**Background**

Families with hard floors and low rugs want daily dust and pet hair removed while they are out. We need a robot vacuum with lidar that maps the home, cleans it, treats the floor with ultraviolet light and returns to a charging dock. The maker is an injection moulder with a hand assembly line.

**Goals**

- 60,000 sets a year, at a manufacturing cost of about 85 euros for robot and dock.
- Clean for 1.5 hours at full power, 45 W, from a 14.4 V battery. Recharge within 8 hours.
- Suction of 2 kPa. Hold at least 0.25 litre of dust.
- Travel at 0.25 m/s or faster, and cross rug edges 4 mm high.
- Sweep dirt from 30 mm beyond the robot's own outline.
- The owner frees the main brush of hair without tools.

**Constraints**

- The robot passes under furniture with 105 mm clear height, and turns on the spot between chair legs 380 mm apart.
- Robot no heavier than 3.6 kg, as it is carried between floors.
- Dock no larger than 230 mm wide, 105 mm deep and 145 mm high, the shelf space beside a skirting board.
- A head-on touch of 3 N must be noticed.
- The robot survives running its top into a low rail at full speed.
- The ultraviolet light goes out when the robot is lifted, even if the software hangs.
- The dock takes the maker's existing 19 V adapter, with a 5.5 x 2.1 mm plug.
- Household safety to IEC 60335-2-2.
- Presses take mouldings up to 400 mm across. Nothing is machined after moulding.

# The design

## What the rooms ask of it

The chair legs set the outline, the furniture sets the height, and the rug edge sets the drive. At the 3.6 kg limit the robot weighs 35 N. If the caster and brush carry nothing, each drive wheel bears 17.7 N. Rolling a 70 mm wheel up a 4 mm edge puts that load on a lever of √(35² − 31²) = 16.2 mm, so it takes 0.29 N·m per wheel.

Energy is 45 W for 1.5 hours, or 67.5 Wh. Four 18650 cells of 2.6 Ah give 37 Wh, which is too little. Eight cells in 4S2P give 14.4 V × 5.2 Ah = 75 Wh.

## A round body that turns within itself

A D-shaped robot would take a longer brush and reach into corners. At 340 mm square its front corners would sweep a circle of 481 mm, and jam between legs 380 mm apart. A disc of 340 mm with its axle through the middle sweeps hardly more than its own outline. The corners are left to a side brush at the front right, which reaches 35 mm beyond the rim.

The battery lies ahead of the axle, the bin and blower behind it, and the main board over the battery. This puts the centre of mass an estimated 10 mm ahead of the axle, so one front caster is enough. A full bin, about 0.15 kg at 86 mm behind the axle, moves it back by 4 mm. The price is gentle driving: the controller limits starts and stops to 0.5 m/s².

## Wheels that leave room for the brush

A gearmotor on the wheel's axle is simplest, but its 31 mm can would reach inward from the wheel to 73 mm off centre. The brush and its drive need that space out to 98 mm. So each motor lies 64 mm ahead of its wheel, inside the sleeve on which the wheel's arm pivots. The gear case is the arm, and runs outside the wheel.

Four spur stages give 61.5:1. The motor's 4 W at 6,000 rpm is 6.4 mN·m, and at 81 % efficiency that makes 0.32 N·m at the wheel. The drive is rated lower, at 0.25 N·m for steady running and 0.8 for short peaks, so the 0.29 of a rug edge is a brief overload that it can take. The motor's speed would allow 98 rpm at the wheel; held to 82 rpm, the robot travels at 0.30 m/s. The axle bends under 17.7 N × 10 mm / 12 mm³ = 15 MPa, a tenth of mild steel's fatigue limit, which leaves room for notch and tooth load. It runs in two sintered bushes.

Each arm's tension spring has 14 N from its stretch and about 4 N of initial tension, which presses the tyre down with 18 N × 25 / 64 = 7 N. The lighter wheel carries an estimated 11 N, so in light running both arms stay on their upper stops and the body keeps its height. At 0.25 N·m the tyre's pull adds 7.1 N × 38 / 64 = 4 N and can lift the body; whether the springs must be softer has to be worked out. When a wheel loses the floor it drops 28 mm and opens a microswitch. Either switch cuts wheels, brushes, blower and lamp without the controller.

## A brush that follows the floor

The 156 mm roller sits in a housing that pivots 42 mm ahead of the axle and rides on its squeegee. It can rise 4 mm and sink 1.5 mm. A fixed housing would lose its seal on a rug or press into it. Bristles reach 1 mm into the floor, while rubber fins just wipe it. A rubber bellows joins the moving spout to a fixed frame, on which the bin seals.

The motor gives 10 mN·m, and through 7:1 at 90 % about 0.063 N·m, against an allowance of 0.05. The guard under the roller snaps on, and two tabs pull it off. The roller then lifts out with its end cap.

The side brush needs 0.025 N·m at 200 rpm. Its 1.5 W motor gives about 0.05 through 18:1. It shares its pinion and first two gears with the wheels, and one arm cover serves both sides. The cost aim decides this, and also the plain brushed motors.

## Air and dust

The bin could lift out through the top, but that needs a hatch of about 100 x 150 mm, with a hinge and another large moulding. A rear drawer makes do with a fascia and a sprung latch, so cost decides for it. Its two foam gaskets push it outward with about 10 N, which the latch holds. The robot must leave the dock before the bin comes out.

The blower is bought. Its blades reach 28 mm radius and turn at 16,000 rpm, so the ideal pressure is 1.2 × 47² = 2.6 kPa. Slip between its nine blades takes about a fifth, which leaves 2.1 kPa before losses. It is screwed down without rubber mounts, which saves parts and may cost noise.

## Seeing over the top

The scanner looks out at 82.5 mm, just above the panel. A motor on its axis would take the place of the coil and light link that carry power and data to the rotor, so the motor stands 53 mm aside and drives by a round belt. Its 1 mN·m becomes 6 mN·m at the rotor, where 3 are allowed for.

A fixed cap on four posts takes the rail. The robot carries 0.15 J at 0.3 m/s. If everything together gives 2 mm, the push is about 150 N, and the most loaded post sees about 35 MPa. PC-ABS yields near 55 MPa. The posts hide about 31° from the laser, which looks out 11.5 mm beside the axis, and dim as much again for the lens.

## Touching and docking

Two springs hold the bumper forward. A flag breaks a light barrier after 1.5 of its 4 mm, at 2 × 0.21 N/mm × 5.3 mm = 2.2 N.

The dock must stand taller than the scan line, so its 128 mm include a recess with two sloping pockets at 69 to 106 mm that the lidar recognises. Infrared beacons, not in the model yet, are to lead the robot to the middle line; it then turns and backs in. Its contacts are 16 mm wide and the dock's sprung leaves 8 mm, which forgives about 4 mm of error either way. Charging at 1 A takes 5.2 hours plus the tail.

## Making 60,000 a year

Nearly all hard pieces are injection moulded: ABS for covers, PC-ABS for bumper and gear cases, flame-retardant PC-ABS for the chassis and the bottom cover, acetal against nylon for the gears. Walls are mostly 2 mm, with 0.6 to 1° of draft. As nothing is machined afterwards, most bush and shaft seats hold their size over a 2.8 mm land only, and open toward their ends.

The roller's core, fins and squeegee are cut from extrusions, axles are headed from wire, contacts stamped, and foam die-cut. Motors, bearings, belts, battery, scanner and switches are bought.

## Assembly, leads and service

The caster goes into the chassis from below. Roller unit, arms, wheel cases, side brush drive, blower, ducts, board and bin follow from above. The top, with the lidar already in it, goes on with six screws. Bumper, battery and bottom cover follow, and last the roller, its guard and the side brush.

Most leads plug in along the board's edges, with slack at the arms, the roller unit and the bumper. A new battery means removing the side brush, one screw, and the bottom cover, eight screws.

## Check against the brief

- **Height and turning:** met, 95 mm high against 105 and a 342 mm circle against 380, apart from the soft side brush.
- **Robot mass:** 3.27 kg estimated, to be weighed.
- **Run time:** 1.66 hours on paper, with a new pack; the 45 W draw is to be tested.
- **Recharge:** to be tested; about 6 hours expected.
- **Suction:** doubtful, as losses come off the 2.1 kPa. The supplier's curve must show 2 kPa, or a faster blower is needed; then to be tested.
- **Dust:** 0.29 litre gross; how much of it fills before the air chokes is to be tested.
- **Speed:** met, 0.30 m/s against 0.25.
- **Rug edge:** hard parts clear 5 mm and the peak torque suffices; grip is to be tested. This is no climber of door sills.
- **Side reach:** met, 35 mm against 30, diagonally ahead.
- **Hair removal:** met for the roller; the side brush needs a screwdriver.
- **Touch:** 2.2 N head-on by calculation; friction and glancing touches are to be tested.
- **Low rail:** to be tested; the 35 MPa leaves out the posts' sharp roots, which need a radius first.
- **Ultraviolet treatment:** not shown; the lamp's LEDs aren't drawn yet, and their dose at 0.3 m/s has to be worked out.
- **Lamp off when lifted:** not met; the switch opens only near the end of the 28 mm drop, and until then the light can reach a child's eyes. Before release the lamp needs a switch of its own at each arm that opens in the first few millimetres of drop, while the present ones, which also stop the wheels, stay as they are. Its place has still to be worked out: a microswitch takes about 17 mm ahead of the horn that works the present one, but the wheel case's roof leaves 6 mm there, and on the right the side brush drive is lowered through that space. The model doesn't have these switches yet; the cut-off, and whether it trips on rugs, is then to be tested.
- **Dock size and adapter:** met for the dock itself, 206 x 92 x 128 mm with its socket. That leaves 13 mm of depth for the adapter's plug. An angled one may fit, which is to be tested; a straight one won't, and needs the socket sunk into the dock. The maker has yet to say which it is.
- **Safety standard:** to be tested. The bottom cover lies right under the battery, where plain ABS could feed a battery fire. So it is moulded in the chassis's flame-retardant PC-ABS, which costs more and weighs 24 g more.
- **Press size:** met; the largest mouldings are about 340 mm across, against 400.
- **Volume:** to be tested; press and assembly hours aren't planned yet.
- **Cost:** not costed; quotes are still needed. Shared gears, brushed motors and the drawer serve it.

design.py (build123d, millimetres) builds the pieces and their assembly, and ends with product, the parts list, where each made piece names the folder of its shop programs. Its other words: bodies: what moves as one, the first standing still; joins: how the copies of a body hold; joints: a tree, each at 0 in the pose drawn; stops: copies that meet at the end of a range; couples: gears, screws, belts and cables; followers: pushed along until they touch; rolls: how it runs on the floor; springs: their two ends; cables: drawn only; order: each copy with the way it comes from, and how far; show: about six seconds of the product at work; along: threaded on before the wire is fixed; bends: pressed aside as the other moves; limbs: a latch, tab or flap that bends as part of its piece; yearly: how many are made in a year; spec: the ratings, loads, sizes and flows of such a product; drives: what moves each axis. Part 1 of 5:

FILE: design.py
"""Lidar robot vacuum with its charging dock. The robot faces -x, its left side is -y, and the dock stands behind it."""

import math

from build123d import *


ADD, CUT, KEEP = Mode.ADD, Mode.SUBTRACT, Mode.INTERSECT
SIDES = (-1, 1)  # left, right


def sin(degrees):
    return math.sin(math.radians(degrees))


def cos(degrees):
    return math.cos(math.radians(degrees))


def polar(r, degrees, centre=(0, 0)):
    return centre[0] + r * cos(degrees), centre[1] + r * sin(degrees)


def both(*points):
    """Each point of the right side, and its twin on the left."""
    return [(x, side * y) for x, y in points for side in SIDES]


def about(middle, size):
    return middle - size / 2, middle + size / 2


def grown(span, by):
    return span[0] - by, span[1] + by


# Moulding
WALL, RIB, DRAFT, DEEP_DRAFT = 2, 1.4, 1, 0.6
PLAY, GRIP, GLUE, LAND = 0.3, 0.08, 0.06, 2.8  # between mouldings; interference of a press fit; play of a bonded seat; straight length of a drafted seat
LEAD_IN = 0.4  # chamfer at the mouth of a seat
SHUT_OFF = 3  # lean of the edges along which a mould's halves slide shut
COVE, ROOT = 1, 0.5  # radii of the inside corners between walls, and at the roots of ribs and bosses
BOSS, PILOT, CLEAR = 6.2, 2.3, 3.3  # for the 2.9 mm thread-forming screws
SMALL_BOSS, SMALL_PILOT, SMALL_CLEAR = 4.8, 1.7, 2.5  # for the 2.2 mm ones

# Body
R, LEAN = 170, 3  # radius at the skirt's foot, and the lean of the side wall
BELLY_Z, SKIRT_Z, SHOULDER_Z, PANEL_Z, CREST_Z = 9, 20, 74, 77, 78.5
PANEL_R, RIM_R, CREST_R = 155, 155.6, (162.5, 164.5)
PANEL_T, COVER_T = 2.6, 2.5
PLATE_Z, PLATE_R, PLATE_X = (20, 23), 165, 2  # chassis floor
DECK_Z, LEDGE_R, LEDGE_Z, LEDGE_T = (70.5, 72.5), 160.7, 75.1, 3  # upper shell under the panel
COVER_R, COVER_X, COVER_FLAT_R, COVER_EDGE_Z = 161, 6, 138, 17.2
TONGUE_X, TONGUE_W, TONGUE_R, TONGUE_H = -141, (74, 96), 33, 1
VENT_X, VENT_Z, VENT_PITCH, VENT_H, VENT_LENGTHS = 80, 44, 6, 2.6, (63, 70, 74, 70, 63)
TOWERS, TOWER_Z = both((-124, 38), (30, 151.3), (125.5, 88)), 57
PANEL_SCREWS, CUP_Z, CUP_D = both((-112, 86), (-20, 80), (88, 118)), 64.5, 10.8
COVER_SCREWS = both((-101, 38), (-42, 55), (56, 38), (128, 54))

# Ribs and walls of the chassis. A rib runs from a point to a point; those on the floor have their height last.
UNDER_RIBS = [
    ((49, -52), (49, 122)), ((98, -52), (98, 90)), ((120, -52), (120, 44)), ((49, -52), (120, -52)), ((98, 44), (120, 44)), ((49, 90), (98, 90)), ((98, 0), (120, 0)),
    ((-32, -62), (-32, 92)), ((-32, 0), (-17, 0)), ((-32, 40), (-17, 40)), ((-32, -40), (-17, -40)), ((-110, -75), (-110, -28)), ((-110, 28), (-110, 60)),
]
KNEE_D, SIDE_WALL_Z = 4.4, 60  # a knee is a post, on which an ejector pushes, where two walls meet at a slant
FRONT_KNEES, SIDE_KNEES, REAR_KNEES = [(-135.7, -71.5), (-118, -100)], both((17, 156)), [*both(polar(161.7, 40)), polar(161.7, 74)]
FLOOR_RIBS = [
    (*FRONT_KNEES, 50), (FRONT_KNEES[1], (-99, -118), 50), ((-95, -74), (-125.5, -85.5), 45), ((-91, -81), (-102, -113.5), 45), ((-120, -41), (-94, -61), 45),
    ((-107, 0), (-95, 0), 30), *[((-105, y), (-95, y), 45) for y in (-22, 22)], *[((-108.5, side * 23.5), (-120.5, side * 34.5), 45) for side in SIDES],
    ((-17.5, -36), (-17.5, 92), 36), *[((-51, y), (-17.5, y), 36) for y in (-30, 0, 28, 61)],
    *[((x, side * y), (end, side * y), z) for x, end, y, z in ((-64, -2, 148, 44), (-40, 17, 156, 35), (-24, 17, 156, SIDE_WALL_Z)) for side in SIDES],
    *[(start, tower, 57) for start, tower in zip(SIDE_KNEES + REAR_KNEES, [*TOWERS[2:], TOWERS[3]])],
    *[((x, -44), (x, 60), 28) for x in (72, 100, 122)],
]
REAR_WALL_R, REAR_WALL_Z, REAR_WALLS = 163, 62, [(-50, -40), (40, 50), (66, 74)]

# Rocker key
KEY_X, KEY_D, KEY_TOP, KEY_AXIS_Z = -112, 33, 76.8, 73.75
KEY_STEM, KEY_SWING, KEY_PIN = 12, 4.6, (2.3, 22.5)
TACT_H, TACT_CASE, TACT_PRELOAD = 5, 3.7, 0.3  # a soft switch that makes after 1 mm and is flush after 1.3

# Bumper
BUMPER_END, BUMPER_TRAVEL, BUMPER_LIP_R, SHELL_START = 10, 4, 159.7, 14.4
RUB_Z, RUB_H, RUB_PROUD, RUB_ANGLE = 30.5, 7, 1.3, 68
RUB_SWELL = [(9, -0.5), (4.5, 0.8)]  # flank of the swelling that the rub strip lies in: from its middle line, and out from the wall
FRONT_WINDOW, FRONT_WINDOW_Z = (39, 14), 56
SIDE_WINDOW, SIDE_WINDOW_X, SIDE_WINDOW_Z = (12, 30), -36, 48
FRONT_SENSOR_R, SIDE_SENSOR_Y, WALL_PLUG_Y = 161, 158.5, 10.5  # seats of the sensors behind the windows, and the wall sensors' sockets on the front one
BUMPER_SPRING_Y, MIDDLE_LUG_Y, END_LUG_Y = 28, 80, 157
LUGS = both(*[(-math.sqrt(164.8**2 - y**2), y) for y in (BUMPER_SPRING_Y, MIDDLE_LUG_Y, END_LUG_Y)])
SKIRT_INSET = 4  # of the upper shell's skirts
LUG_W, LUG_PLAY, LUG_Z, STRIP_T, STRIP_R = 5.6, 2, (PLATE_Z[0] - PLAY, 27), 1.8, (162.5, 167.6)
GUIDE_X, GUIDE_Y = (-16, -8), 162.6  # blocks of the retaining strip
BUMPER_SPRING_X, BUMPER_SPRING_Z = (-163.5, -152.3), 40
BUMPER_SWITCH_X, BUMPER_SWITCH_Y = -138.3, 59.5
BARRIER_H, BARRIER_GAP, BARRIER_BEAM, BUMPER_TRIP = 11, 5, -6.2, 1.5  # light barrier: height, slot, beam from its pins, and the travel that breaks the beam
GATE_PAD_W = 10
FRONT_WALL_R, FRONT_WALL_Z, FRONT_WALL_Y = 160, 50, 71
PEDESTALS = (4.8, 1.8), (5.5, 3.5)  # the inner and the outer one of a switch, ahead of its pin and behind it

# Subminiature microswitch 20 x 10 with a plain lever, from its mounting holes
SWITCH_HX = -8.6  # lever's hinge along x
SWITCH_HY = 7.6  # lever's hinge above the mounting holes
SWITCH_REACH = 16  # lever's length from its hinge
SWITCH_LIFT = 12.5  # lever's slope at rest
SWITCH_WIDE = 3.6  # lever width
SWITCH_ROLLER = 0  # roller diameter, 0 for a plain lever
SWITCH_RISE = 0  # roller's axis above the lever
SWITCH_L = 19.8  # case length
SWITCH_H = 10.2  # case height
SWITCH_T = 6.4  # case thickness
SWITCH_BELOW = 2.9  # mounting holes above the case's foot
SWITCH_PITCH = 9.5  # between the mounting holes
SWITCH_HOLE = 2.35  # mounting hole
SWITCH_PX = -2.5  # plunger from the middle, along x
SWITCH_PD = 2  # plunger diameter
SWITCH_TX = [-8, 0.8, 8]  # terminals along x
SWITCH_TERM_W = 3.2  # terminal width
SWITCH_TERM_L = 6.4  # terminal length
SWITCH_TERM_T = 0.5  # terminal thickness
SWITCH_EYE = 1.6  # hole in the terminal, 0 for none
LEVER_SWING = 12.4
LEVER_PRESSED = 7.9  # the tip is free at 11.2 and switches at 9.1, give or take 0.8; the plunger bottoms at 8.3, and the spring-steel lever bends for the rest

# Motors: can diameter, can length, shaft diameter, shaft length, boss diameter, screw pitch, thread, boss height
WHEEL_MOTOR = (24.4, 30.8, 2, 8, 6.4, 17, 2.5, 1.2)
SIDE_MOTOR = (24.4, 20, 2, 8, 6.4, 17, 2.5, 1.2)
ROLLER_MOTOR = (27.7, 37.8, 2.3, 12, 10, 16, 2.5, 2)
LIDAR_MOTOR = (24.4, 12.3, 2, 8, 6, 17, 2, 1.2)

# Flanged sintered bushes: bore, outside, length in all, flange
AXLE_BUSH, OUTER_BUSH, SPINDLE_BUSH, IDLE_BUSH, FLANGE_T = (5, 9, 5, 13), (4, 8, 5, 12), (8, 12, 8, 16), (4, 8, 8, 12), 2

# Spur stages: module, teeth of the pinion, teeth of the wheel
STAGES = [(0.5, 12, 32), (0.6, 14, 38), (0.8, 12, 34), (0.8, 12, 36)]
SIDE_STAGES = [*STAGES[:2], (0.8, 12, 30)]
ROLLER_STAGE = (0.5, 12, 42)
SHIFT, BACKLASH = 0.3, 0.08  # profile shift; thinning of each tooth, in modules
GEAR_HUB, GEAR_FACE, GEAR_L, GEAR_PIN = 0.6, 4.4, 10, 2
COLLAR_D, COLLAR_H = 3.8, 0.6  # a gear's gated end runs on a collar of its case, so that the gate's scar stays clear
GATE_R, AXLE_GATE_R, GATE_BOSS = 3, 9, 3  # where the gates stand on the compound gears and on the axle gear, which has a boss for it
GEAR_ROOM = (2, 13)  # floor and cover of a gear case, from its motor's face
GEAR_COVE = 0.8  # between that floor and the wall
GEAR_Z = grown(GEAR_ROOM, -0.2)
GEAR_END = GEAR_Z[0] + GEAR_L
PINION_Z, PINION_CAP = GEAR_ROOM[0] + 0.6, 1  # a pinion's foot, and the floor of its bore, which stops on the shaft's end


def shafts(stages):
    """Places of a train's shafts along its line, from the motor's."""
    return [sum(m * (a + b) / 2 for m, a, b in stages[:k]) for k in range(len(stages) + 1)]


# Wheel module
WHEEL_D, WHEEL_W, WHEEL_Y, HUB_D, TREAD_H, TREAD_N = 70, 18, 113, 61, 2, 20
ARM_SHAFTS = shafts(STAGES)
ARM_L, ARM_Y, ARM_R, ARM_SWING = ARM_SHAFTS[-1], 123.5, (14.5, 18), 26
PIVOT_Z = 38
ARM_TILT = math.degrees(math.asin((PIVOT_Z - WHEEL_D / 2) / ARM_L))
PIVOT_X = -ARM_L * cos(ARM_TILT)
ARM_SCREWS = [(-9, 0), *both((54, 14.9))]
SLEEVE_L, SLEEVE_RIB, STUB_D, STUB_END, AXLE_D = 24, 20.3, 8, 21.5, 4.96
SLEEVE_D = 2 * ARM_R[0] - 0.5  # at its bearing
HUB_Z = about(WHEEL_Y - ARM_Y, WHEEL_W)  # the wheel's faces, from the arm's floor
PIN_HEAD = (8, 1.6)  # of the axles and the caster's stem
OUTER_FLANGE_Z = GEAR_ROOM[1] - COLLAR_H  # the outer bush's flange stands proud of the cover, as the axle gear's collar
AXLE_Z = (HUB_Z[0] + PIN_HEAD[1], OUTER_FLANGE_Z + OUTER_BUSH[2])
AXLE_SEAT_D, AXLE_END_D = 4.4, 3.96  # under the gear, and in the outer bush
HORN_ANGLE, HORN_R, HORN_FACE, HORN_PEG = 90 + ARM_TILT + ARM_SWING, 27.5, 2.3, 4.4
CASE_X, CASE_Y, CASE_ROOF, FENDER_R, FENDER_Y = (-82.6, 40), (100.4, 145.2), 57.5, 38.3, 125.4
CASE_WALL, CASE_EARS, CASE_EAR_Z = 2.2, [(-87, 129), (5, 149.4), (43.9, 112)], 28.5
WHEEL_SPRING_Y, WHEEL_SPRING_POST, WHEEL_SPRING_D = 130.8, (28, 65), 7.5
DROP_SWITCH = (PIVOT_X + HORN_FACE + LEVER_PRESSED, 113.5)
WHEEL_SLOT = [(-45, 103), (37, 103), (37, 123), (21, 123), (21, 142.8), (-45, 142.8), (-56, 139.6), (-68.5, 139.6), (-68.5, 122.6), (-45, 122.6)]

# Caster
CASTER_X, CASTER_TRAIL, CASTER_D, CASTER_W, CASTER_PIN = -129, 8, 22, 15, (3, 24)
FORK_R, FORK_Z, CASTER_WELL_R, CASTER_WELL_Z, CASTER_BOSS_Z, STEM_D = 18, (5, 26), 21.5, 32, 44, 5
STEM_Z, STEM_GROOVE, CLIP_D = (FORK_Z[1] - WALL, CASTER_BOSS_Z + 3.2), (CASTER_BOSS_Z - 0.1, CASTER_BOSS_Z + 0.5), 4
CLIP_WIRE, CLIP_OUTSIDE = 0.4, 5.7  # the spring ring closes into its groove as the caster is pushed in or pulled out, with about 20 N

# Side brush
BRUSH_AT, BRUSH_R, BRUSH_ARMS = (-99, 103), 63, 3
BRUSH_HUB_R, BRUSH_CORE_R, BRUSH_HUB_Z, BRUSH_RECESS = 12.5, 10.7, (9.5, 16.5), (15, 37, 17.2)
BRUSH_ARM = [(11.5, 12.6), (22, 11.4), (33, 4.9), (41, 4.9)]  # middle line of an arm: radius, height
TUFT_ROOT, TUFT_SIZE, TUFT_Z, TUFT_BITE = (34, 41), (3.2, 1.8), 2.4, 0.3
SIDE_SHAFTS = shafts(SIDE_STAGES)
SIDE_L, SIDE_R, SIDE_HEADING, SIDE_MOTOR_Z = SIDE_SHAFTS[-1], (14.5, 15.8), 71, 41
SIDE_SCREWS, SIDE_EARS, EAR_BOSS = [(-9, 0), *both((34.8, 13))], both((26, 20.6)), 4
SPINDLE_D, SPINDLE_SQUARE, STUB_JOURNAL = 7.9, 5.4, 4.8

# Roller unit
ROLLER_X, ROLLER_D, ROLLER_Y, TUBE_D, TUBE_WALL = 12, 39, 78, 20, 2
ROLLER_BITE = 1  # the bristles sweep this far below the squeegee, on which the unit rides; the rubber fins just wipe the floor
ROLLER_Z, TUBE_L = ROLLER_D / 2 - ROLLER_BITE, 2 * (ROLLER_Y - WALL)
RAIL_W, RAIL_R, STRIP_FOOT, STRIP_NECK, STRIP_PLAY, FIN_TIP = 7.2, 13, (4.2, 1.3), 2.2, 0.1, 1.2  # the tube's four T-slots, and the strips in them
TUNNEL_R, TUNNEL_Y, TUNNEL_Z = 20.5, (-80, 98.5), 11
HOOD_Y, HOOD_Z, SPOUT_X, SPOUT_Z, SPOUT_SIZE = 40, 51, 38.6, 40, (68, 12)
FLOAT_AT, FLOAT_SWING, FLOAT_DROP, FLOAT_STUB, FLOAT_ARM_Y, FLOAT_Y = (-42, 28), 4.3, 1.6, 6, 95.2, 103
REST_X = 42.5
REST_Z = BELLY_Z + COVER_T + (REST_X - FLOAT_AT[0]) * sin(FLOAT_DROP)  # the unit's feet meet the bottom cover only when it has sunk into a dip
BELT_PITCH, BELT_W, BELT_CENTRES, PULLEY_TEETH = 2, 6, 30.57, (16, 32)  # for a belt of 55 teeth
ROLLER_SHAFTS = [*shafts([ROLLER_STAGE]), shafts([ROLLER_STAGE])[-1] + BELT_CENTRES]
ROLLER_L, ROLLER_CASE_R, ROLLER_RISE, ROLLER_ROOM, BELT_Z = ROLLER_SHAFTS[-1], (16, 14.5), 32, 15, 11
ROLLER_SCREWS, ROLLER_BUSH_Z = [(-10.5, 0), *both((30, 12.6))], 5
HOUSING_SCREWS = [polar(r, a, (ROLLER_X, ROLLER_Z)) for r, a in ((24.6, 55), (24.6, 98), (27, 189))]  # x, z
HOOK_X, HOOK_Y, HOOK_W, HOOK_Z, REST_Y = TUNNEL_R + WALL + 1.5, (-50, 55), 12, 22, (-62, 72)
HOOK_NOSE = (-0.85, HOOK_Z + 0.75)  # out from HOOK_X, and height
CAP_Y, CAP_SIZE, SADDLE_Y, IDLE_PIN = (81, 89), 14, (85.5, 88), (4, 16)
GUARD_Z, GUARD_MOUTH, GUARD_TAB, FINGER_NOTCH = 5, 33, 7, (-30.5, 20)
ROLLER_SLOT = [(-15.5, 99.5), (-15.5, -69), (-27, -69), (-27, -100), (39.5, -100), (39.5, 99.5)]

# Suction throat: a bellows joins the floating spout to a fixed frame, on which the bin seals
FRAME_X, FRAME_Y, FRAME_Z, FRAME_TONGUE = (42.75, 44.75), 48, 60, (14, 8)
INLET_Y, INLET_Z, GASKET_W, GASKET_T = 34, (35, 49), 5, 5  # soft foam, 8 kPa at 30 %: the two gaskets push the drawer out with 10 N
BOOT_T = 0.8
BOOT_FOLD = [(8.4, 35.6), (8.5, 41.2), (10.9, 41.2), (11.2, 36.4), (13.6, 36.4), (14, FRAME_X[0] - BOOT_T / 2), (16.4, FRAME_X[0] - BOOT_T / 2)]  # from the spout's middle line, and x

# Lidar
TURRET_R, TURRET_Z, TURRET_SLIT, TURRET_RING, TURRET_HOLE_R, TURRET_POST = 35, 95, 87.5, (35.6, 38), 39.5, 3
TURRET_POST_R = 31.2  # the posts' inner edge; they are deep enough to take a low rail at full speed
TURRET_SCREWS = [polar(44, a) for a in (50, 180, 310)]
LIDAR_SCREWS = [polar(47, a) for a in (75, 150, 210, 285)]
LIDAR_Z, LIDAR_R, LIDAR_WALL_Z, LIDAR_BEARING, LIDAR_BEARING_Z = 57, 34.5, 69.5, (20, 32, 7), 60
BEARING_CORNER, BELT_WAY = 0.3, 55  # radius on the bore's edges of a 6804 bearing; the wall is cut down so many degrees each side of the motor
LIDAR_CENTRES, LIDAR_HEADING, CORD_D, CORD_Z, CORD_R = 53, 115, 1.5, 63.5, (29.5, 5)
LIDAR_MOTOR_AT = polar(LIDAR_CENTRES, LIDAR_HEADING)
TABLE_Z, OPTICS_T, INDEX_TEETH, INDEX_R, COIL_D = 69, 1.2, 15, 22.8, 16
INDEX_W, ZERO_W = 4.6, 2.2  # the one narrow tooth marks straight ahead
HEAD_R, HEAD_Z, HEAD_POSE, EYE_Z, EYE_Y, EYE_SIZE = 30, 91.8, 166, 82.5, 11.5, (12, 9)
HEAD_WALL, HEAD_SCREWS = 1.6, [polar(24, a) for a in (70, 180, 290)]

# Bin drawer
DRAWER_Y, LIP_Z, BIN_Z = 77, 29, (29.5, 68)
BIN_X, BIN_Y, BIN_STEP, BIN_CORNER = (48, 146), 75, (124, -44), (136, 50)
BIN_PLAY = 0.2  # each way, between its stops and its latch
OUTLET_Y, OUTLET_Z, FILTER_X, FOAM_T = (-69.5, -51.5), (46, 63), (125, 134), 3
LID_HINGE, LID_HINGE_Y, LID_PIN, KNUCKLE, LID_SWING = (43.2, 65.5), (-30, 61), (2, 16), (5, 9), 271
LID_GRIP = 0.02  # of the knurled pins in the bin's thin cheeks
LID_LIP, SEAL_T, SEAL_SQUEEZE, BAND_T, BAND_SQUEEZE = WALL + 1.3, 0.8, 0.3, 2, 0.6  # the lid's lip from the bin's outside, its seal, and the filter's foam band
LID_CATCH_Y, LID_CATCH_W, LID_CATCH_Z, LID_CATCH_BEND = 23, 10, 58.5, 4.5
CATCH_NOSE = (0.3, LID_CATCH_Z - 0.55)  # out from the bin's rear wall, and height
FLAP_SIZE, FLAP_T, FLAP_Z, FLAP_ROOT_Z, FLAP_SWING = (76, 22), 0.5, 43.5, 50, 60
LATCH_Y, LATCH_X, LATCH_Z, LATCH_LIFT, LATCH_SHELF, LATCH_SPRING_X = 13, (145.95, 165.2), (31.5, 53), 3, 64, 150
LATCH_RAMP, LATCH_BITE, LATCH_HOOK_Y, LATCH_HOOK_Z = 30, 2.5, 8, (47.2, 50.6)
LATCH_SEAT, MAGNET_AT, BIN_TONGUE_Y = LATCH_Z[1] - 1.2, (60, 67), 32

# Blower and ducts
BLOWER_AT, BLOWER_R, BLOWER_Z, BLOWER_EYE = (82, -92), 36, (24, 42), 28
BLOWER_EARS = [(51, -65), (113, -64.5), (90, -132.5)]  # screwed down without rubber mounts
BLOWER_NOSE_X, BLOWER_NOSE_Y = (49, 72), -132
DUCT_Z, DUCT_WALL = (42, 67.5), 1.8
EYE_GASKET_D, EYE_GASKET_T, EYE_RECESS = (29, 41), 1.5, 1.05
DUCT_PLAN = [(63, -109), (99, -109), (120.6, -76), (120.6, -45.2), (100, -45.2), (63, -76)]
EXHAUST_X, EXHAUST_Y, EXHAUST_Z, EXHAUST_EAR, EXHAUST_INSET = (44, 77), -129.5, 60, (81.5, -139.5), 4.6  # its end follows the skin at this inset

# Electrics
BATTERY_X, BATTERY_Y, BATTERY_H, BAY_Y, BAY_Z = about(-73, 37), (-70, 64), 37, (-82, 67.5), 51
BAY_X, BAY_WALL = grown(BATTERY_X, 3.4), 2.2
BATTERY_SOCKET, SOCKET_SIZE, SOCKET_Z, SOCKET_SCREW = (-84, -75.6), (13, 6.4), (45, 54.4, 56), (-73, -75.6)  # its foot, ear and top
ANTENNA_AT, ANTENNA_SIZE, NAVIGATOR_AT = (-121, -64), (10, 25, 0.5), (-60, 11)
BOARD_Z, BOARD_T, BOARD_X, BOARD_Y = 57, 1.6, (-136, -98, -47), (29, 72, 84)  # half the nose's width, the left edge and the right edge
BOARD_SCREWS = both((-107, 22), (-72, 50))
PLUGS = {  # sockets on the main board's edge: x, y, and the way that the mouth faces
    "left front": (BOARD_X[0], -18, 180), "bumper": (BOARD_X[0], 0, 180), "right front": (BOARD_X[0], 18, 180), "battery": (BOARD_X[1], -55, 180),
    "left wheel": (-76, -BOARD_Y[1], -90), "left drop": (-62, -BOARD_Y[1], -90), "blower": (BOARD_X[2], -58, 0), "roller": (BOARD_X[2], -40, 0),
    "side brush": (-92, BOARD_Y[2], 90), "right wheel": (-78.5, BOARD_Y[2], 90), "right drop": (-66, BOARD_Y[2], 90), "charge": (-56.5, BOARD_Y[2], 90),
    "lidar": (BOARD_X[2], 37, 0), "bin": (BOARD_X[2], 47, 0), "lamp": (BOARD_X[2], 55.5, 0), "speaker": (BOARD_X[2], 63.5, 0),
}
CLIFFS, CLIFF_SIZE, CLIFF_Z = [(r, 180 + side * a) for r, a in ((145, 17.5), (148, 56.5)) for side in SIDES], (8, 22), 14
CLIFF_LEAD, CLIFF_SCREW, CLIFF_SEAT_Z, CLIFF_SOCKET = (0, 6), (0, -7), 16.5, (5.4, 3.4, 5)
CONTACT_ANGLE, CONTACT_W, CONTACT_T, CONTACT_SCREW_R = 7.5, 16, 0.46, 150
SPEAKER_ANGLE, SPEAKER_R, SPEAKER_Z, SPEAKER_D = 58, 157, 44, 28
UV_X, UV_Z, UV_SIZE, UV_SCREW_Y, UV_PANE = 78, 16, (18, 72), 31, (12, 46, 1)
UV_LEAD, LEAD_SLOT_Y, UV_PLUG_Y = (78, 68.5), 68, 23.5

# Dock, from the middle of its front wall on the floor
DOCK_X, DOCK_D, DOCK_W, DOCK_CORNER, DOCK_Z = 171, 78, 206, 19, (1.2, 108)
DOCK_H, DOCK_OVERHANG, DOCK_WALL = 128, 13, 2.4
DOCK_WINDOW_Z, DOCK_WINDOW_X, DOCK_WINDOW_R = 38, 23, 7
OPENING_FRONT, PANE_BACK = (-9, 0.4), DOCK_WALL + 1.3  # the window's side view starts at this x, so much higher for its draft; the pane's back, from the outside
RECESS_Y, RECESS_Z, RECESS_DEPTHS = (37, 71), (69, 105.8), (14, 20, 32)
INDICATOR_X, INDICATOR_SIZE = 32, (2, 6)
BEACON_PITCH, BEACON_SPLAY = 14, 20  # the outer beacons look outward, so that their 30 degree beams mark a left, a middle and a right zone
DOCK_TOWERS, DOCK_TOWER_Z, DOCK_FEET = both((54, 66)), 100, both((16, 84), (64, 84))
DOCK_BOARD_X, DOCK_BOARD_Y, DOCK_BOARD_Z, DOCK_POSTS, DOCK_PLUG_Y = (9, 52), 40, 48, both((38, 34)), 20
LEAF_Y, LEAF_W, LEAF_T, LEAF_SCREW, LEAF_Z, LEAF_SLOT_Z, JACK_Z = 22, 8, 0.3, 20, 9, (18, 34), 22

# Bent strips: flat, bend angle, flat and so on; the bends' inside radius
BEND_R, CONTACT_HOLE = 0.9, 4
CONTACT_RUN = [22.8, 90, 4.6]
LEAF_RUN = [16.3, 90, 9.9, -60, 8.65, 100, 6.2]
LEAF_SET = 7  # degrees by which the docked robot holds the leaf's first bend back


def skin_r(z):
    """Radius of the side wall at a height."""
    return R - (z - SKIRT_Z) * math.tan(math.radians(LEAN))


# Features that many pieces share. Each works on the piece that is being built.


def drafted(sketch, height, draft=DRAFT, mode=ADD):
    """Extrudes a sketch; its walls lean in by the draft as they leave the sketch's plane."""
    solids = []
    for face in sketch.faces():
        normal = face.normal_at()
        solid = Solid.extrude(face, normal * height)
        walls = [f for f in solid.faces() if abs(f.normal_at().dot(normal)) < 0.5]
        solids.append(solid.draft(walls, Plane(face.center(), z_dir=normal * height), draft) if draft else solid)
    add(solids, mode=mode)


def block(x, y, z, draft=DRAFT, r=0, mode=ADD, on=Plane.XY):
    """A drafted block with the spans x and y at z[0], running to z[1]."""
    with BuildSketch(on.offset(z[0])) as plan:
        with Locations((sum(x) / 2, sum(y) / 2)):
            Rectangle(abs(x[1] - x[0]), abs(y[1] - y[0]))
        if r:
            fillet(plan.vertices(), r)
    drafted(plan.sketch, z[1] - z[0], draft, mode)


def prism(points, z, draft=DRAFT, r=0, inset=0, mode=ADD, on=Plane.XY):
    """A drafted polygon from z[0] to z[1]."""
    turn = sum(a[0] * b[1] - a[1] * b[0] for a, b in zip(points, points[1:] + points[:1]))
    with BuildSketch(on.offset(z[0])) as plan:
        Polygon(*(points if turn > 0 else points[::-1]), align=None)
        if inset:
            offset(amount=-inset, kind=Kind.INTERSECTION)
        if r:
            fillet(plan.vertices(), r)
    drafted(plan.sketch, z[1] - z[0], draft, mode)


def rounds(points, d, z, draft=DRAFT, mode=ADD, on=Plane.XY):
    """Drafted bosses, pins or holes, d across at z[0], running to z[1]."""
    with BuildSketch(on.offset(z[0])) as plan:
        with Locations(*points):
            Circle(d / 2)
    drafted(plan.sketch, z[1] - z[0], draft, mode)


def holes(points, d, z, on=Plane.XY):
    rounds(points, d, z, 0, CUT, on)


def pilots(points, z, d=PILOT):
    """Drafted holes for thread-forming screws, with their mouths at z[0]."""
    rounds(points, d + 0.08, z, 0.8, CUT)


def lead_in(points, d, z, way):
    """Chamfers the mouths, at z, of holes that run the way along z."""
    rounds(points, d + 2 * LEAD_IN, (z, z + way * (LEAD_IN + 0.1)), 45, CUT)


def seat(at, d, z, middle=None):
    """A bore that has its size over a short land, where its two core pins meet, and opens toward its ends."""
    land = about(sum(z) / 2 if middle is None else middle, LAND)
    holes([at], d, land)
    for start, end in zip(land, z):
        if abs(end - start) > 0.05:
            rounds([at], d, (start, end), -DEEP_DRAFT, CUT)


def bush_seat(at, bush, z, way):
    """A boss for a bush whose flange is sunk in the wall, with its underside at z; the gear behind it keeps it in."""
    _, d, length, flange = bush
    end = z + way * (length - FLANGE_T)
    rounds([at], flange + PLAY + 2 * WALL, (z, z + way * WALL))
    rounds([at], d + 2 * WALL, (z, end))
    holes([at], flange + PLAY, (z, z - way * FLANGE_T))
    seat(at, d - GRIP, sorted((z, end)))


def ribs(lines, z, thickness=1.8):
    """Drafted ribs from z[0] to z[1], each between two points."""
    with BuildSketch(Plane.XY.offset(z[0])) as plan:
        for a, b in lines:
            with Locations((Vector(a) + Vector(b)) / 2):
                Rectangle(math.dist(a, b) + thickness, thickness, rotation=math.degrees(math.atan2(b[1] - a[1], b[0] - a[0])))
    drafted(plan.sketch, z[1] - z[0], DEEP_DRAFT)


def oblong(middle, size, z, draft=DRAFT, mode=ADD, on=Plane.XY):
    """A drafted slot with round ends."""
    with BuildSketch(on.offset(z[0])) as plan:
        with Locations(middle):
            SlotOverall(max(size), min(size), rotation=90 * (size[1] > size[0]))
    drafted(plan.sketch, z[1] - z[0], draft, mode)


def side_view(profile):
    """Sketch in x and z. A point is (x, z), or (x, z, fillet)."""
    with BuildSketch(Plane.XZ) as section:
        Polygon(*[p[:2] for p in profile], align=None)
        for p in profile:
            if len(p) > 2:
                fillet(section.vertices().sort_by_distance((*p[:2], 0))[0], p[2])
    return section.sketch.face()


def turned(profile, mode=ADD, arc=(0, 360)):
    """Revolves a side view about z."""
    add(Solid.revolve(side_view(profile), arc[1] - arc[0], Axis.Z).rotate(Axis.Z, arc[0]), mode=mode)


def inside_corners(part):
    """The edges at which two faces meet in a sharp inside corner."""
    normals, corners = {}, ShapeList()
    for face in part.faces():
        for edge in face.edges():
            normal = face.normal_at(edge @ 0.5)
            if edge in normals and normal.cross(normals[edge]).dot(edge % 0.5) < -0.5:
                corners.append(edge)
            normals[edge] = normal
    return corners


def upright(edges):
    return edges.filter_by(lambda edge: abs((edge @ 1 - edge @ 0).Z) > 1)


def on_level(edges, z):
    return edges.filter_by(lambda edge: all(abs((edge @ k).Z - z) < 0.01 for k in (0, 0.5, 1)))


def posts(points, z):
    """Tall screw bosses that stand on a floor; cored() hollows them from below."""
    rounds(points, BOSS + 0.6, z[::-1], -DEEP_DRAFT)


def cored(points, z):
    rounds(points, 3.4, (z[1] - 9, z[0]), -DEEP_DRAFT, CUT)
    holes(points, PILOT, (z[1] - 9, z[1]))


def towers(points, z):
    """Towers that carry a cover; hollowed() cores them."""
    with Locations(*points):
        turned([(0, z[0]), (5.4 + (z[1] - z[0]) * sin(DEEP_DRAFT), z[0]), (5.4, z[1] + 1.5), (0, z[1] + 1.5)])


def hollowed(points, z, room=0):
    """A screw goes up inside each tower, and the cover's boss seats in its top. Those with room don't locate it."""
    lean, hole, cup = (z[1] - z[0]) * sin(DEEP_DRAFT), CLEAR / 2 + room, (BOSS + PLAY) / 2 + room
    with Locations(*points):
        turned([(0, z[0]), (3.6 + lean, z[0]), (3.6, z[1] - WALL), (hole, z[1] - WALL), (hole, z[1]), (cup, z[1]), (cup, z[1] + 1), (cup + 0.45, z[1] + 1.5), (0, z[1] + 1.5)], CUT)


def switch_pins(place):
    """Two pins for a switch's mounting holes; a rib of the upper shell keeps the switch on them."""
    x, y, z = world(place, 0, 0, SWITCH_T / 2)
    rounds([(x, y + side * SWITCH_PITCH / 2) for side in SIDES], SWITCH_HOLE + GRIP / 2, (z - SWITCH_T / 2, z + 2), 0)


def teeth(module, count, shift, phase=0):
    """Sketch of a 20 degree involute gear; a tooth, or with phase 0.5 a gap, lies on +x."""
    pitch_r = module * count / 2
    base, root, tip = pitch_r * cos(20), pitch_r - module * (1.25 - shift), pitch_r + module * (0.95 + shift)
    involute = lambda r: math.degrees(math.sqrt(max(r * r / base**2 - 1, 0)) - math.acos(min(base / r, 1)))
    thick = module * (math.pi / 2 + 2 * shift * sin(20) / cos(20) - BACKLASH)
    half = lambda r: math.degrees(thick / 2 / pitch_r) + involute(pitch_r) - involute(r)
    low, step, edges = max(base, root), 360 / count, []
    radii = (low, 0.6 * low + 0.4 * tip, tip)
    for k in range(count):
        a = (k + phase) * step
        up, down = ([polar(r, a + side * half(r)) for r in radii] for side in SIDES)
        edges += [Edge.make_three_point_arc(*up), Edge.make_line(up[2], down[2]), Edge.make_three_point_arc(*down[::-1])]
        start, end = down[0], polar(low, a + step - half(low))
        if base - root > 0.1:
            edges.append(Edge.make_three_point_arc(start, polar(root, a + step / 2), end))
        else:
            edges.append(Edge.make_three_point_arc(start, polar(min(root, low - 0.03), a + step / 2), end))
    return Face(Wire(edges))


def toothed(outline, z):
    add(Solid.extrude(outline.moved(Location((0, 0, z[0]))), (0, 0, z[1] - z[0])))


def belt_grooves(count):
    """Sketch of a pulley for the round-tooth belt of 2 mm pitch."""
    with BuildSketch() as pulley:
        Circle(count * BELT_PITCH / (2 * math.pi) - 0.254)
        with PolarLocations(count * BELT_PITCH / (2 * math.pi) - 0.4, count):
            Circle(0.64, mode=CUT)
    return pulley.sketch.face()


def tangents(length, radii, inset=0):
    """Sketch round two circles, one at the origin and one at x = length."""
    a, b = (r - inset for r in radii)
    angle = 90 + math.degrees(math.asin((b - a) / length))
    p, q = polar(a, angle), polar(b, angle, (length, 0))
    with BuildSketch() as plan:
        with BuildLine():
            ThreePointArc(p, (-a, 0), (p[0], -p[1]))
            Line((p[0], -p[1]), (q[0], -q[1]))
            ThreePointArc((q[0], -q[1]), (length + b, 0), q)
            Line(q, p)
        make_face()
    return plan.sketch


def bent_strip(run, thickness, width):
    """A strip that starts along +x on z = 0; positive bends go up."""
    at, heading, edges = Vector(0, thickness / 2), 0, []
    for k, size in enumerate(run):
        if k % 2 == 0:
            end = at + Vector(polar(size, heading))
            edges.append(Edge.make_line(at, end))
        else:
            r, turn = BEND_R + thickness / 2, math.copysign(90, size)
            centre = at + Vector(polar(r, heading + turn))
            middle, end = (centre + Vector(polar(r, heading - turn + size * share)) for share in (0.5, 1))
            edges.append(Edge.make_three_point_arc(at, middle, end))
            heading += size
        at = end
    with BuildSketch(Plane.YZ.shift_origin((0, 0, thickness / 2))) as section:
        Rectangle(width, thickness)
    sweep(section.sketch, Plane.XZ * Wire(edges))


def world(place, *point):
    """A point of a placed piece, in the product's coordinates."""
    return (place * Pos(*point)).position


# Frames of the modules
def arm_frame(side):
    return Plane((PIVOT_X, side * ARM_Y, PIVOT_Z), x_dir=(cos(ARM_TILT), 0, -sin(ARM_TILT)), z_dir=(0, side, 0)).location


def switch_frame(side, x, y, z):
    """A microswitch that lies on z with its lever ahead and the lever's tip outward; the left one lies on its back."""
    return Plane((x, side * y, z + SWITCH_T * (side < 0)), x_dir=(0, side, 0), z_dir=(0, 0, side)).location


SIDE_FRAME = Plane((*polar(-SIDE_L, SIDE_HEADING, BRUSH_AT), SIDE_MOTOR_Z), x_dir=(*polar(1, SIDE_HEADING), 0), z_dir=(0, 0, -1)).location
ROLLER_MOTOR_AT = polar(ROLLER_L, 180 - ROLLER_RISE, (ROLLER_X, ROLLER_Z))
ROLLER_FRAME = Plane((ROLLER_MOTOR_AT[0], TUNNEL_Y[0], ROLLER_MOTOR_AT[1]), x_dir=(cos(ROLLER_RISE), 0, -sin(ROLLER_RISE)), z_dir=(0, -1, 0)).location
ROLLER_AXIS = Plane((ROLLER_X, 0, ROLLER_Z), x_dir=(cos(ROLLER_RISE), 0, -sin(ROLLER_RISE)), z_dir=(0, -1, 0)).location
ACROSS = Plane.XZ  # sketches in x and z; its normal points to the left
FLIP = Rot(180, 0, 0)
CLIFF_PLACES = [Rot(0, 0, a) * Pos(r, 0, 0) * Rot(0, 0, turn) for (r, a), turn in zip(CLIFFS, (180, 0, 0, 180))]
CLIFF_LEADS, CLIFF_SCREWS = ([tuple(world(place, *point, 0))[:2] for place in CLIFF_PLACES] for point in (CLIFF_LEAD, CLIFF_SCREW))
CONTACT_PLACES = [Rot(0, 0, side * CONTACT_ANGLE) * Pos(CONTACT_SCREW_R, 0, PLATE_Z[1]) for side in SIDES]
BUMPER_SWITCHES = [Pos(BUMPER_SWITCH_X, side * BUMPER_SWITCH_Y, FRONT_WALL_Z) for side in SIDES]
DROP_SWITCHES = [switch_frame(side, *DROP_SWITCH, CASE_ROOF) for side in SIDES]
FLAP_PLANE = Plane((BIN_X[0] + WALL + (BIN_Z[1] - FLAP_Z) * sin(DEEP_DRAFT), 0, FLAP_Z), x_dir=(0, 1, 0), z_dir=(cos(DEEP_DRAFT), 0, sin(DEEP_DRAFT)))
SPEAKER_FRAME = Rot(0, 0, SPEAKER_ANGLE) * Pos(SPEAKER_R, 0, 0)
DOCK = Pos(DOCK_X, 0, 0)


# Shells


def rim_profile(edge=None):
    """Side wall and raised rim, shared by bumper, upper shell and bin fascia."""
    outside = [(R, SKIRT_Z), (skin_r(SHOULDER_Z), SHOULDER_Z, 4), (CREST_R[1], CREST_Z, 2), (CREST_R[0], CREST_Z, 3), (RIM_R, PANEL_Z - 0.2)]
    inside = [(CREST_R[0] + 1, LEDGE_Z + 0.1), (skin_r(SHOULDER_Z - 1) - WALL, SHOULDER_Z - 1), (R - WALL, SKIRT_Z)]
    return outside + (edge or [(RIM_R, LEDGE_Z + 0.4)]) + inside


def within_skin(inset):
    """All that lies further in than inset from the side wall."""
    with BuildPart() as cone:
        turned([(0, 0), (skin_r(0) - inset, 0), (skin_r(100) - inset, 100), (0, 100)])
    return cone.part


RIM_WEB = [(RIM_R - 0.2, DECK_Z[0]), (RIM_R + WALL, DECK_Z[0]), (RIM_R + WALL + 0.3, LEDGE_Z + 0.1)]  # it joins the rim to the deck


def make_upper_shell():
    with BuildPart() as shell:
        turned(rim_profile(RIM_WEB))
        fillet(inside_corners(shell.part), COVE)
        with BuildPart():  # roots of the skirts
            block((0, SHELL_START + 4), grown((-R, R), 9), (LEDGE_Z + 0.6, PLATE_Z[1] + 1))
            add(within_skin(WALL - 0.5), mode=KEEP)
            add(within_skin(SKIRT_INSET), mode=CUT)
        block((-R - 9, SHELL_START), grown((-R, R), 9), (SKIRT_Z, 90), -DEEP_DRAFT, mode=CUT)
        with BuildPart():  # skirts behind the bumper's gaps
            block((BUMPER_END - 6, SHELL_START + 2), grown((-R, R), 9), (PLATE_Z[1] + 1, DECK_Z[0]), DEEP_DRAFT)
            add(within_skin(WALL + 0.5), mode=KEEP)
            add(within_skin(SKIRT_INSET), mode=CUT)
        block((100, R + 9), (-DRAWER_Y, DRAWER_Y), (SKIRT_Z, 90), -DEEP_DRAFT, mode=CUT)
        ledge = [(RIM_R - 0.15, DECK_Z[0]), (RIM_R + WALL, DECK_Z[0]), (RIM_R + WALL, LEDGE_Z - LEDGE_T, COVE), (LEDGE_R, LEDGE_Z - LEDGE_T), (LEDGE_R, LEDGE_Z - WALL), (LEDGE_R - 1.5, LEDGE_Z), (RIM_R, LEDGE_Z)]
        turned(ledge, arc=(84.2, 275.8))  # the bumper's rim slides on it
        with BuildPart():
            rounds([(0, 0)], 2 * RIM_R + 0.8, DECK_Z, 0)
            turned([(PANEL_R, DECK_Z[0]), (R, DECK_Z[0]), (R, DECK_Z[1]), (PANEL_R, DECK_Z[1])], CUT, about(0, 2 * math.degrees(math.asin((DRAWER_Y + 0.1) / RIM_R))))
        with BuildSketch(ACROSS) as vents:
            for k, length in enumerate(VENT_LENGTHS):
                with Locations((VENT_X, VENT_Z + (k - 2) * VENT_PITCH)):
                    SlotOverall(length, VENT_H)
        extrude(vents.sketch, R, both=True, mode=CUT)
        holes([(0, 0)], 2 * TURRET_RING[0] + 1, DECK_Z)
        for side in SIDES:
            block((-18, 18), (side * (CASE_Y[0] - 0.5), side * (FENDER_Y + 0.5)), DECK_Z, 0, 3, CUT)  # room for the fenders
            block(about(ROLLER_X, 12), about(side * 68, RIB + 0.8), (DECK_Z[0], float_stop()), DEEP_DRAFT)  # upper stop of the roller unit
            for x in (-2, 2):
                block(about(KEY_X + x, RIB), about(side * (KEY_PIN[1] - 2), 3), (DECK_Z[1], PANEL_Z - WALL - 0.2), 0)  # saddles of the key
            block((FRAME_X[0] - 5, FRAME_X[1]), about(side * FRAME_TONGUE[0], RIB + 0.2), (DECK_Z[0], FRAME_Z + 0.1), DEEP_DRAFT)  # keeps the throat frame down
        for side in SIDES:
            block(about(BUMPER_SWITCH_X - 2, RIB + 0.3), about(side * BUMPER_SWITCH_Y, 12), (DECK_Z[0], FRONT_WALL_Z + BARRIER_H + PLAY), DEEP_DRAFT)
        for place in DROP_SWITCHES:
            x, y, z = world(place, 0, 2, SWITCH_T / 2)
            block(about(x, RIB + 0.3), about(y, 12), (DECK_Z[0], z + SWITCH_T / 2 + PLAY), DEEP_DRAFT)
        oblong((KEY_X, 0), (KEY_D + 2, KEY_D), DECK_Z, 0, CUT)
        rounds(TOWERS, BOSS, (TOWER_Z, DECK_Z[0]), -DEEP_DRAFT)
        rounds(LIDAR_SCREWS, BOSS, (LIDAR_Z + WALL, DECK_Z[0]), -DEEP_DRAFT)
        pilots(TOWERS, (TOWER_Z, DECK_Z[0]))
        pilots(LIDAR_SCREWS, (LIDAR_Z + WALL, DECK_Z[0]))
        cups = PANEL_SCREWS + TURRET_SCREWS
        rounds(cups, CUP_D + 0.4, (DECK_Z[0], CUP_Z - WALL))
        rounds(cups, BOSS + 2 * PLAY, (CUP_Z, DECK_Z[1]), -2, CUT)
        holes(cups, CLEAR, (CUP_Z - WALL, CUP_Z))
    return shell.part


def float_stop():
    """Height of the roller tunnel's crown when the unit has floated right up."""
    return FLOAT_AT[1] + (ROLLER_X - FLOAT_AT[0]) * sin(FLOAT_SWING) + (ROLLER_Z - FLOAT_AT[1]) * cos(FLOAT_SWING) + TUNNEL_R + WALL


def make_top_panel():
    under = PANEL_Z - PANEL_T
    with BuildPart() as panel:
        with BuildSketch(Plane.XY.offset(PANEL_Z - 0.2)) as tongue:
            Polygon((TONGUE_X, -TONGUE_W[0] / 2), (0, -TONGUE_W[1] / 2), (0, TONGUE_W[1] / 2), (TONGUE_X, TONGUE_W[0] / 2), align=None)
            fillet(tongue.vertices().group_by(Axis.X)[0], TONGUE_R)
        drafted(tongue.sketch, TONGUE_H + 0.4, 72)
        prism([(TONGUE_X, PANEL_Z + TONGUE_H), (-8, PANEL_Z), (9, PANEL_Z - 0.1), (9, 90), (TONGUE_X, 90)], (-60, 60), 0, mode=CUT, on=ACROSS)  # it fades out at the turret
        turned([(0, under), (PANEL_R - WALL, under), (PANEL_R - WALL + 0.1, DECK_Z[1] + 0.1), (PANEL_R, DECK_Z[1] + 0.1), (PANEL_R - 0.1, PANEL_Z - 0.4), (PANEL_R - 0.6, PANEL_Z), (0, PANEL_Z)])
        turned([(0, under), (TURRET_HOLE_R - 0.5, under), (TURRET_HOLE_R - 0.5, PANEL_Z - 0.5), (TURRET_HOLE_R + 1, PANEL_Z + 1), (0, PANEL_Z + 1)], CUT)
        with Locations((KEY_X, 0)):
            turned([(0, under), (26, under), (25, PANEL_Z - WALL), (KEY_D / 2, PANEL_Z - WALL), (KEY_D / 2, KEY_TOP), (KEY_D / 2 + 2, KEY_TOP + 2), (0, KEY_TOP + 2)], CUT)
        turned([(70, under), (70 + RIB, under), (70 + RIB - 0.1, DECK_Z[1] + 0.1), (70.1, DECK_Z[1] + 0.1)])  # stiffening ring
        rounds(PANEL_SCREWS, BOSS, (CUP_Z, under), -DEEP_DRAFT)
        pilots(PANEL_SCREWS, (CUP_Z, under))
    return panel.part


def make_rocker_key():
    """Its front half is the power key, its rear half the home key. The origin lies on its pivot."""
    top, r, (pin, end) = KEY_TOP - KEY_AXIS_Z, KEY_D / 2 - 0.4, KEY_PIN
    with BuildPart() as key:
        turned([(0, top), (r, top, 0.6), (r, -pin / 2 - 0.2), (r - 1.5, -pin / 2 - 0.2), (r - 1.5, top - 1.6), (0, top - 1.6)])
        for side in SIDES:  # pivots, and blades that land on the switches' cases
            rounds([(0, 0)], pin, (side * (r - 0.5), side * end), 0, on=ACROSS)
            block(about(side * KEY_STEM, 1.6), about(0, 5.6), (BOARD_Z + BOARD_T + TACT_H - TACT_PRELOAD - KEY_AXIS_Z, top - 1.6), -DEEP_DRAFT)
    return key.part

def make_turret_guard():
    (inner, outer), foot = TURRET_RING, DECK_Z[1]
    with BuildPart() as guard:
        turned([(0, TURRET_Z), (TURRET_R - 0.3, TURRET_Z, 1.6), (TURRET_R, TURRET_SLIT), (TURRET_R - WALL, TURRET_SLIT), (TURRET_R - WALL - 0.3, TURRET_Z - WALL, 0.6), (0, TURRET_Z - WALL)])
        turned([(inner + 0.1, foot), (outer, foot), (outer - 0.1, PANEL_Z, 0.6), (inner, PANEL_Z)])
        roof = TURRET_Z - WALL + 0.2
        post = [(TURRET_POST_R + 0.3, foot), (inner + 1, foot), (inner + 1, PANEL_Z - 0.5), (inner, PANEL_Z), (TURRET_R, TURRET_SLIT), (TURRET_R - 1, TURRET_SLIT), (TURRET_R - 1.5, roof), (TURRET_POST_R, roof)]
        with BuildPart(mode=Mode.PRIVATE) as one:
            turned(post, arc=(-8, 8))
            block((25, 45), about(0, TURRET_POST + 0.3), (roof, foot), DEEP_DRAFT, mode=KEEP)
        with PolarLocations(0, 4):
            add(one.part)
        for x, y in TURRET_SCREWS:  # ears
            with Locations(Rot(0, 0, math.degrees(math.atan2(y, x)))):
                block((outer - 1.5, math.hypot(x, y) + 4.5), about(0, 9), (foot, PANEL_Z - PANEL_T - 0.1), 0, 1)
        rounds(TURRET_SCREWS, BOSS, (CUP_Z, foot), -DEEP_DRAFT)
        pilots(TURRET_SCREWS, (CUP_Z, foot + 0.6))
    return guard.part


def side_window_plane(side):
    return Plane((SIDE_WINDOW_X, 0, SIDE_WINDOW_Z), x_dir=(-side, 0, 0), z_dir=(0, side, 0))


FRONT_WINDOW_PLANE = Plane((0, 0, FRONT_WINDOW_Z), x_dir=(0, -1, 0), z_dir=(-1, 0, 0))


def rub_band(seam, thickness):
    """The rub strip's channel, or with a seam all round, the strip."""
    r = skin_r(RUB_Z)
    end, height = -r * cos(RUB_ANGLE) - seam, RUB_H - 2 * seam
    with BuildPart(mode=Mode.PRIVATE) as band:
        turned([(r, RUB_Z - RUB_H), (r + thickness, RUB_Z - RUB_H), (r + thickness, RUB_Z + RUB_H), (r, RUB_Z + RUB_H)], arc=(100, 260))
        oblong((end - R, RUB_Z), (2 * R, height), grown((-R, R), 9), 0, KEEP, ACROSS)
    return band.part


def make_rub_strip():
    return rub_band(PLAY, RUB_PROUD)


def make_bumper():
    flag = BUMPER_SWITCH_X + BARRIER_BEAM - BUMPER_TRIP
    with BuildPart() as fittings:
        for x, y in LUGS:
            block(about(y, LUG_W), LUG_Z, (x + LUG_W / 2, x - 22), -DRAFT, on=Plane.YZ)
        block((-R, 0), (-R, R), (0, LUG_Z[0]), 0, mode=CUT)
        for side in SIDES:
            axis = [(side * BUMPER_SPRING_Y, BUMPER_SPRING_Z)]
            rounds(axis, 6.6, (BUMPER_SPRING_X[0], -R), -DRAFT, on=Plane.YZ)
            rounds(axis, BUMPER_SPRING[1] - 2 * BUMPER_SPRING[0] + GRIP, (BUMPER_SPRING_X[0], BUMPER_SPRING_X[0] + 3.5), 3, on=Plane.YZ)  # the spring's end coil grips it
            block(about(side * BUMPER_SWITCH_Y, 7), about(FRONT_WALL_Z + BARRIER_H / 2, RIB + 0.2), (flag, -R), -DRAFT, on=Plane.YZ)  # it breaks the light barrier's beam
        add(within_skin(WALL / 2), mode=KEEP)
    with BuildPart() as bumper:
        turned(rim_profile())
        block((BUMPER_END, R + 9), grown((-R, R), 9), (SKIRT_Z, 90), -DEEP_DRAFT, mode=CUT)
        with BuildSketch(Plane.XY.offset(SHOULDER_Z)) as gap:  # room to travel toward the panel
            Circle(BUMPER_LIP_R)
            Polygon(*[(x, y) for x, y in [(-6, -R), (R, -R), (R, R), (-6, R), (-6, BUMPER_LIP_R), (4, RIM_R - 1), (4, 1 - RIM_R), (-6, -BUMPER_LIP_R)]], align=None, mode=CUT)
        extrude(gap.sketch, 9, mode=CUT)
        r, flank, sweep = skin_r(RUB_Z), [(RUB_SWELL[0][0], -1), *RUB_SWELL], RUB_ANGLE - 1.2
        with BuildPart():  # the swelling, with a channel for the rub strip
            section = [(-s, out) for s, out in flank] + flank[::-1]
            turned([(r + out * cos(LEAN) - s * sin(LEAN), RUB_Z + s * cos(LEAN) + out * sin(LEAN)) for s, out in section], arc=about(180, 2 * sweep))
            for side in SIDES:
                with Locations(Rot(0, 0, 180 + side * sweep) * Pos(r, 0, RUB_Z) * Rot(0, 90 - LEAN, 0)):
                    turned([(0, -1), *flank, (0, flank[-1][1])], arc=about(side * 90, 180))
        add(rub_band(0, 2 * RUB_PROUD), mode=CUT)
        add(fittings.part)
        block((0.3 - R, WALL - 0.2 - R), about(0, GATE_PAD_W), (SKIRT_Z, LUG_Z[0]))  # the gate's pad, under the middle of the skirt
        holes(LUGS, SMALL_PILOT, (LUG_Z[0], LUG_Z[1] - 1.2))
        oblong((0, 0), FRONT_WINDOW, (skin_r(FRONT_WINDOW_Z) - 5, R + 2), -12, CUT, FRONT_WINDOW_PLANE)
        for side in SIDES:
            oblong((0, 0), SIDE_WINDOW, (SIDE_SENSOR_Y + 1, R + 2), -12, CUT, side_window_plane(side))
    return bumper.part


def window(plane, size, start, collar):
    """A dark pane that fills its opening, a flange that lies behind the wall, and a collar for the sensor."""
    with BuildPart() as pane:
        oblong((0, 0), [s + 7 for s in size], (R, start - 5), DRAFT, on=plane)
        add(within_skin(WALL), mode=KEEP)
        add(within_skin(WALL + RIB), mode=CUT)
        with BuildPart():
            block(about(0, collar[0]), about(0, collar[1]), (start, R), -DRAFT, COVE + COLLAR_WALL, on=plane)
            add(within_skin(WALL + 0.5), mode=KEEP)
            block(about(0, collar[0] - 2 * COLLAR_WALL), about(0, collar[1] - 2 * COLLAR_WALL), (start, R), DRAFT, COVE, CUT, plane)
        fillet(inside_corners(pane.part), ROOT)
        with BuildPart():
            oblong((0, 0), [s + 0.5 for s in size], (start, R), 0.5, on=plane)
            add(within_skin(0.8), mode=KEEP)
            add(within_skin(WALL + 0.5), mode=CUT)
    return pane.part


FRONT_SENSOR, SIDE_SENSOR, COLLAR_WALL = (30, 12), (11, 22), 1.2


def make_front_window():
    return window(FRONT_WINDOW_PLANE, FRONT_WINDOW, FRONT_SENSOR_R, FRONT_SENSOR)


def make_right_window():
    return window(side_window_plane(1), SIDE_WINDOW, SIDE_SENSOR_Y - 2, SIDE_SENSOR)


def make_left_window():
    return window(side_window_plane(-1), SIDE_WINDOW, SIDE_SENSOR_Y - 2, SIDE_SENSOR)


def make_retaining_strip():
    z = (LUG_Z[0] - STRIP_T, LUG_Z[0])
    with BuildPart() as strip:
        with BuildSketch(Plane.XY.offset(z[0])) as plan:
            Circle(STRIP_R[1])
            with Locations((PLATE_X, 0)):
                Circle(STRIP_R[0], mode=CUT)
            with Locations((R, 0)):
                Rectangle(2 * R, 3 * R, mode=CUT)
            with Locations(*LUGS):
                Circle(SMALL_CLEAR / 2, mode=CUT)
        extrude(plan.sketch, STRIP_T)
        for side in SIDES:
            block(GUIDE_X, (side * GUIDE_Y, side * (GUIDE_Y + 3)), (z[1], PLATE_Z[1]), 0)
    return strip.part


def belly(inset):
    """The bottom cover's dish, or with an inset what lies inside it."""
    with BuildPart() as dish:
        with Locations((COVER_X, 0)):
            turned([(0, BELLY_Z + inset), (COVER_FLAT_R - inset / 5, BELLY_Z + inset, 20), (COVER_R - 0.3 - inset, COVER_EDGE_Z + inset * 0.7), (COVER_R - inset, PLATE_Z[0]), (0, PLATE_Z[0])])
        with Locations(BRUSH_AT):
            roof, foot, z = BRUSH_RECESS
            turned([(0, z + inset), (roof + inset / 5, z + inset), (foot + inset / 5, BELLY_Z + inset), (foot + inset / 5 + 3, BELLY_Z + inset - 1.2), (foot + 4, 0), (0, 0)], CUT)
    return dish.part


def make_bottom_cover():
    inside, top = BELLY_Z + COVER_T, PLATE_Z[0]
    with BuildPart() as cover:
        add(belly(0))
        add(belly(COVER_T), mode=CUT)
        rounds(COVER_SCREWS, CUP_D, (top, inside - 0.5), -DRAFT)
        rounds(COVER_SCREWS, 7, (top - WALL, BELLY_Z), -DRAFT, CUT)
        holes(COVER_SCREWS, CLEAR, (top - WALL, top))
        for x in grown(BATTERY_X, PLAY + RIB / 2):  # fence round the battery
            block(about(x, RIB), grown(BATTERY_Y, -14), (inside, inside + 6))
        for y in grown(BATTERY_Y, PLAY + RIB / 2):
            block(grown(BATTERY_X, -6), about(y, RIB), (inside, inside + 6))
        rounds(both((UV_X, UV_SCREW_Y)), SMALL_BOSS, (UV_Z, inside), -DRAFT)
        holes(both((UV_X, UV_SCREW_Y)), SMALL_PILOT, (inside - 1, UV_Z))
        block(about(UV_X, UV_PANE[0] + 0.2), about(0, UV_PANE[1] + 0.2), (inside - UV_PANE[2], inside), 0, mode=CUT)
        block(about(UV_X, UV_PANE[0] - 4), about(0, UV_PANE[1] - 4), (BELLY_Z, inside), 0, 1, CUT)
        with Locations(*CLIFF_PLACES):
            oblong((0, 0), [s + 2 * RIB + 1 for s in CLIFF_SIZE], (0, top + 1), 0, CUT)
        holes([(CASTER_X, 0)], 2 * CASTER_WELL_R, (0, top + 1))
        holes([BRUSH_AT], 18, (0, top + 1))
        for side in SIDES:
            prism([(max(x, -61), side * y) for x, y in WHEEL_SLOT], (0, top + 1), 0, mode=CUT)
        prism([(max(x, -21), y) for x, y in ROLLER_SLOT], (0, top + 1), 0, mode=CUT)
        for y in HOOK_Y:  # a fingertip reaches the guard's tabs here
            block((FINGER_NOTCH[0], 0), about(y, FINGER_NOTCH[1]), (0, top + 1), 0, 4, CUT)
        for side in SIDES:  # the webs between roller and wheels are left to the chassis
            block((-21 if side < 0 else -15.5, 37), (side * 99, side * 104), (0, top + 1), 0, mode=CUT)
    return cover.part
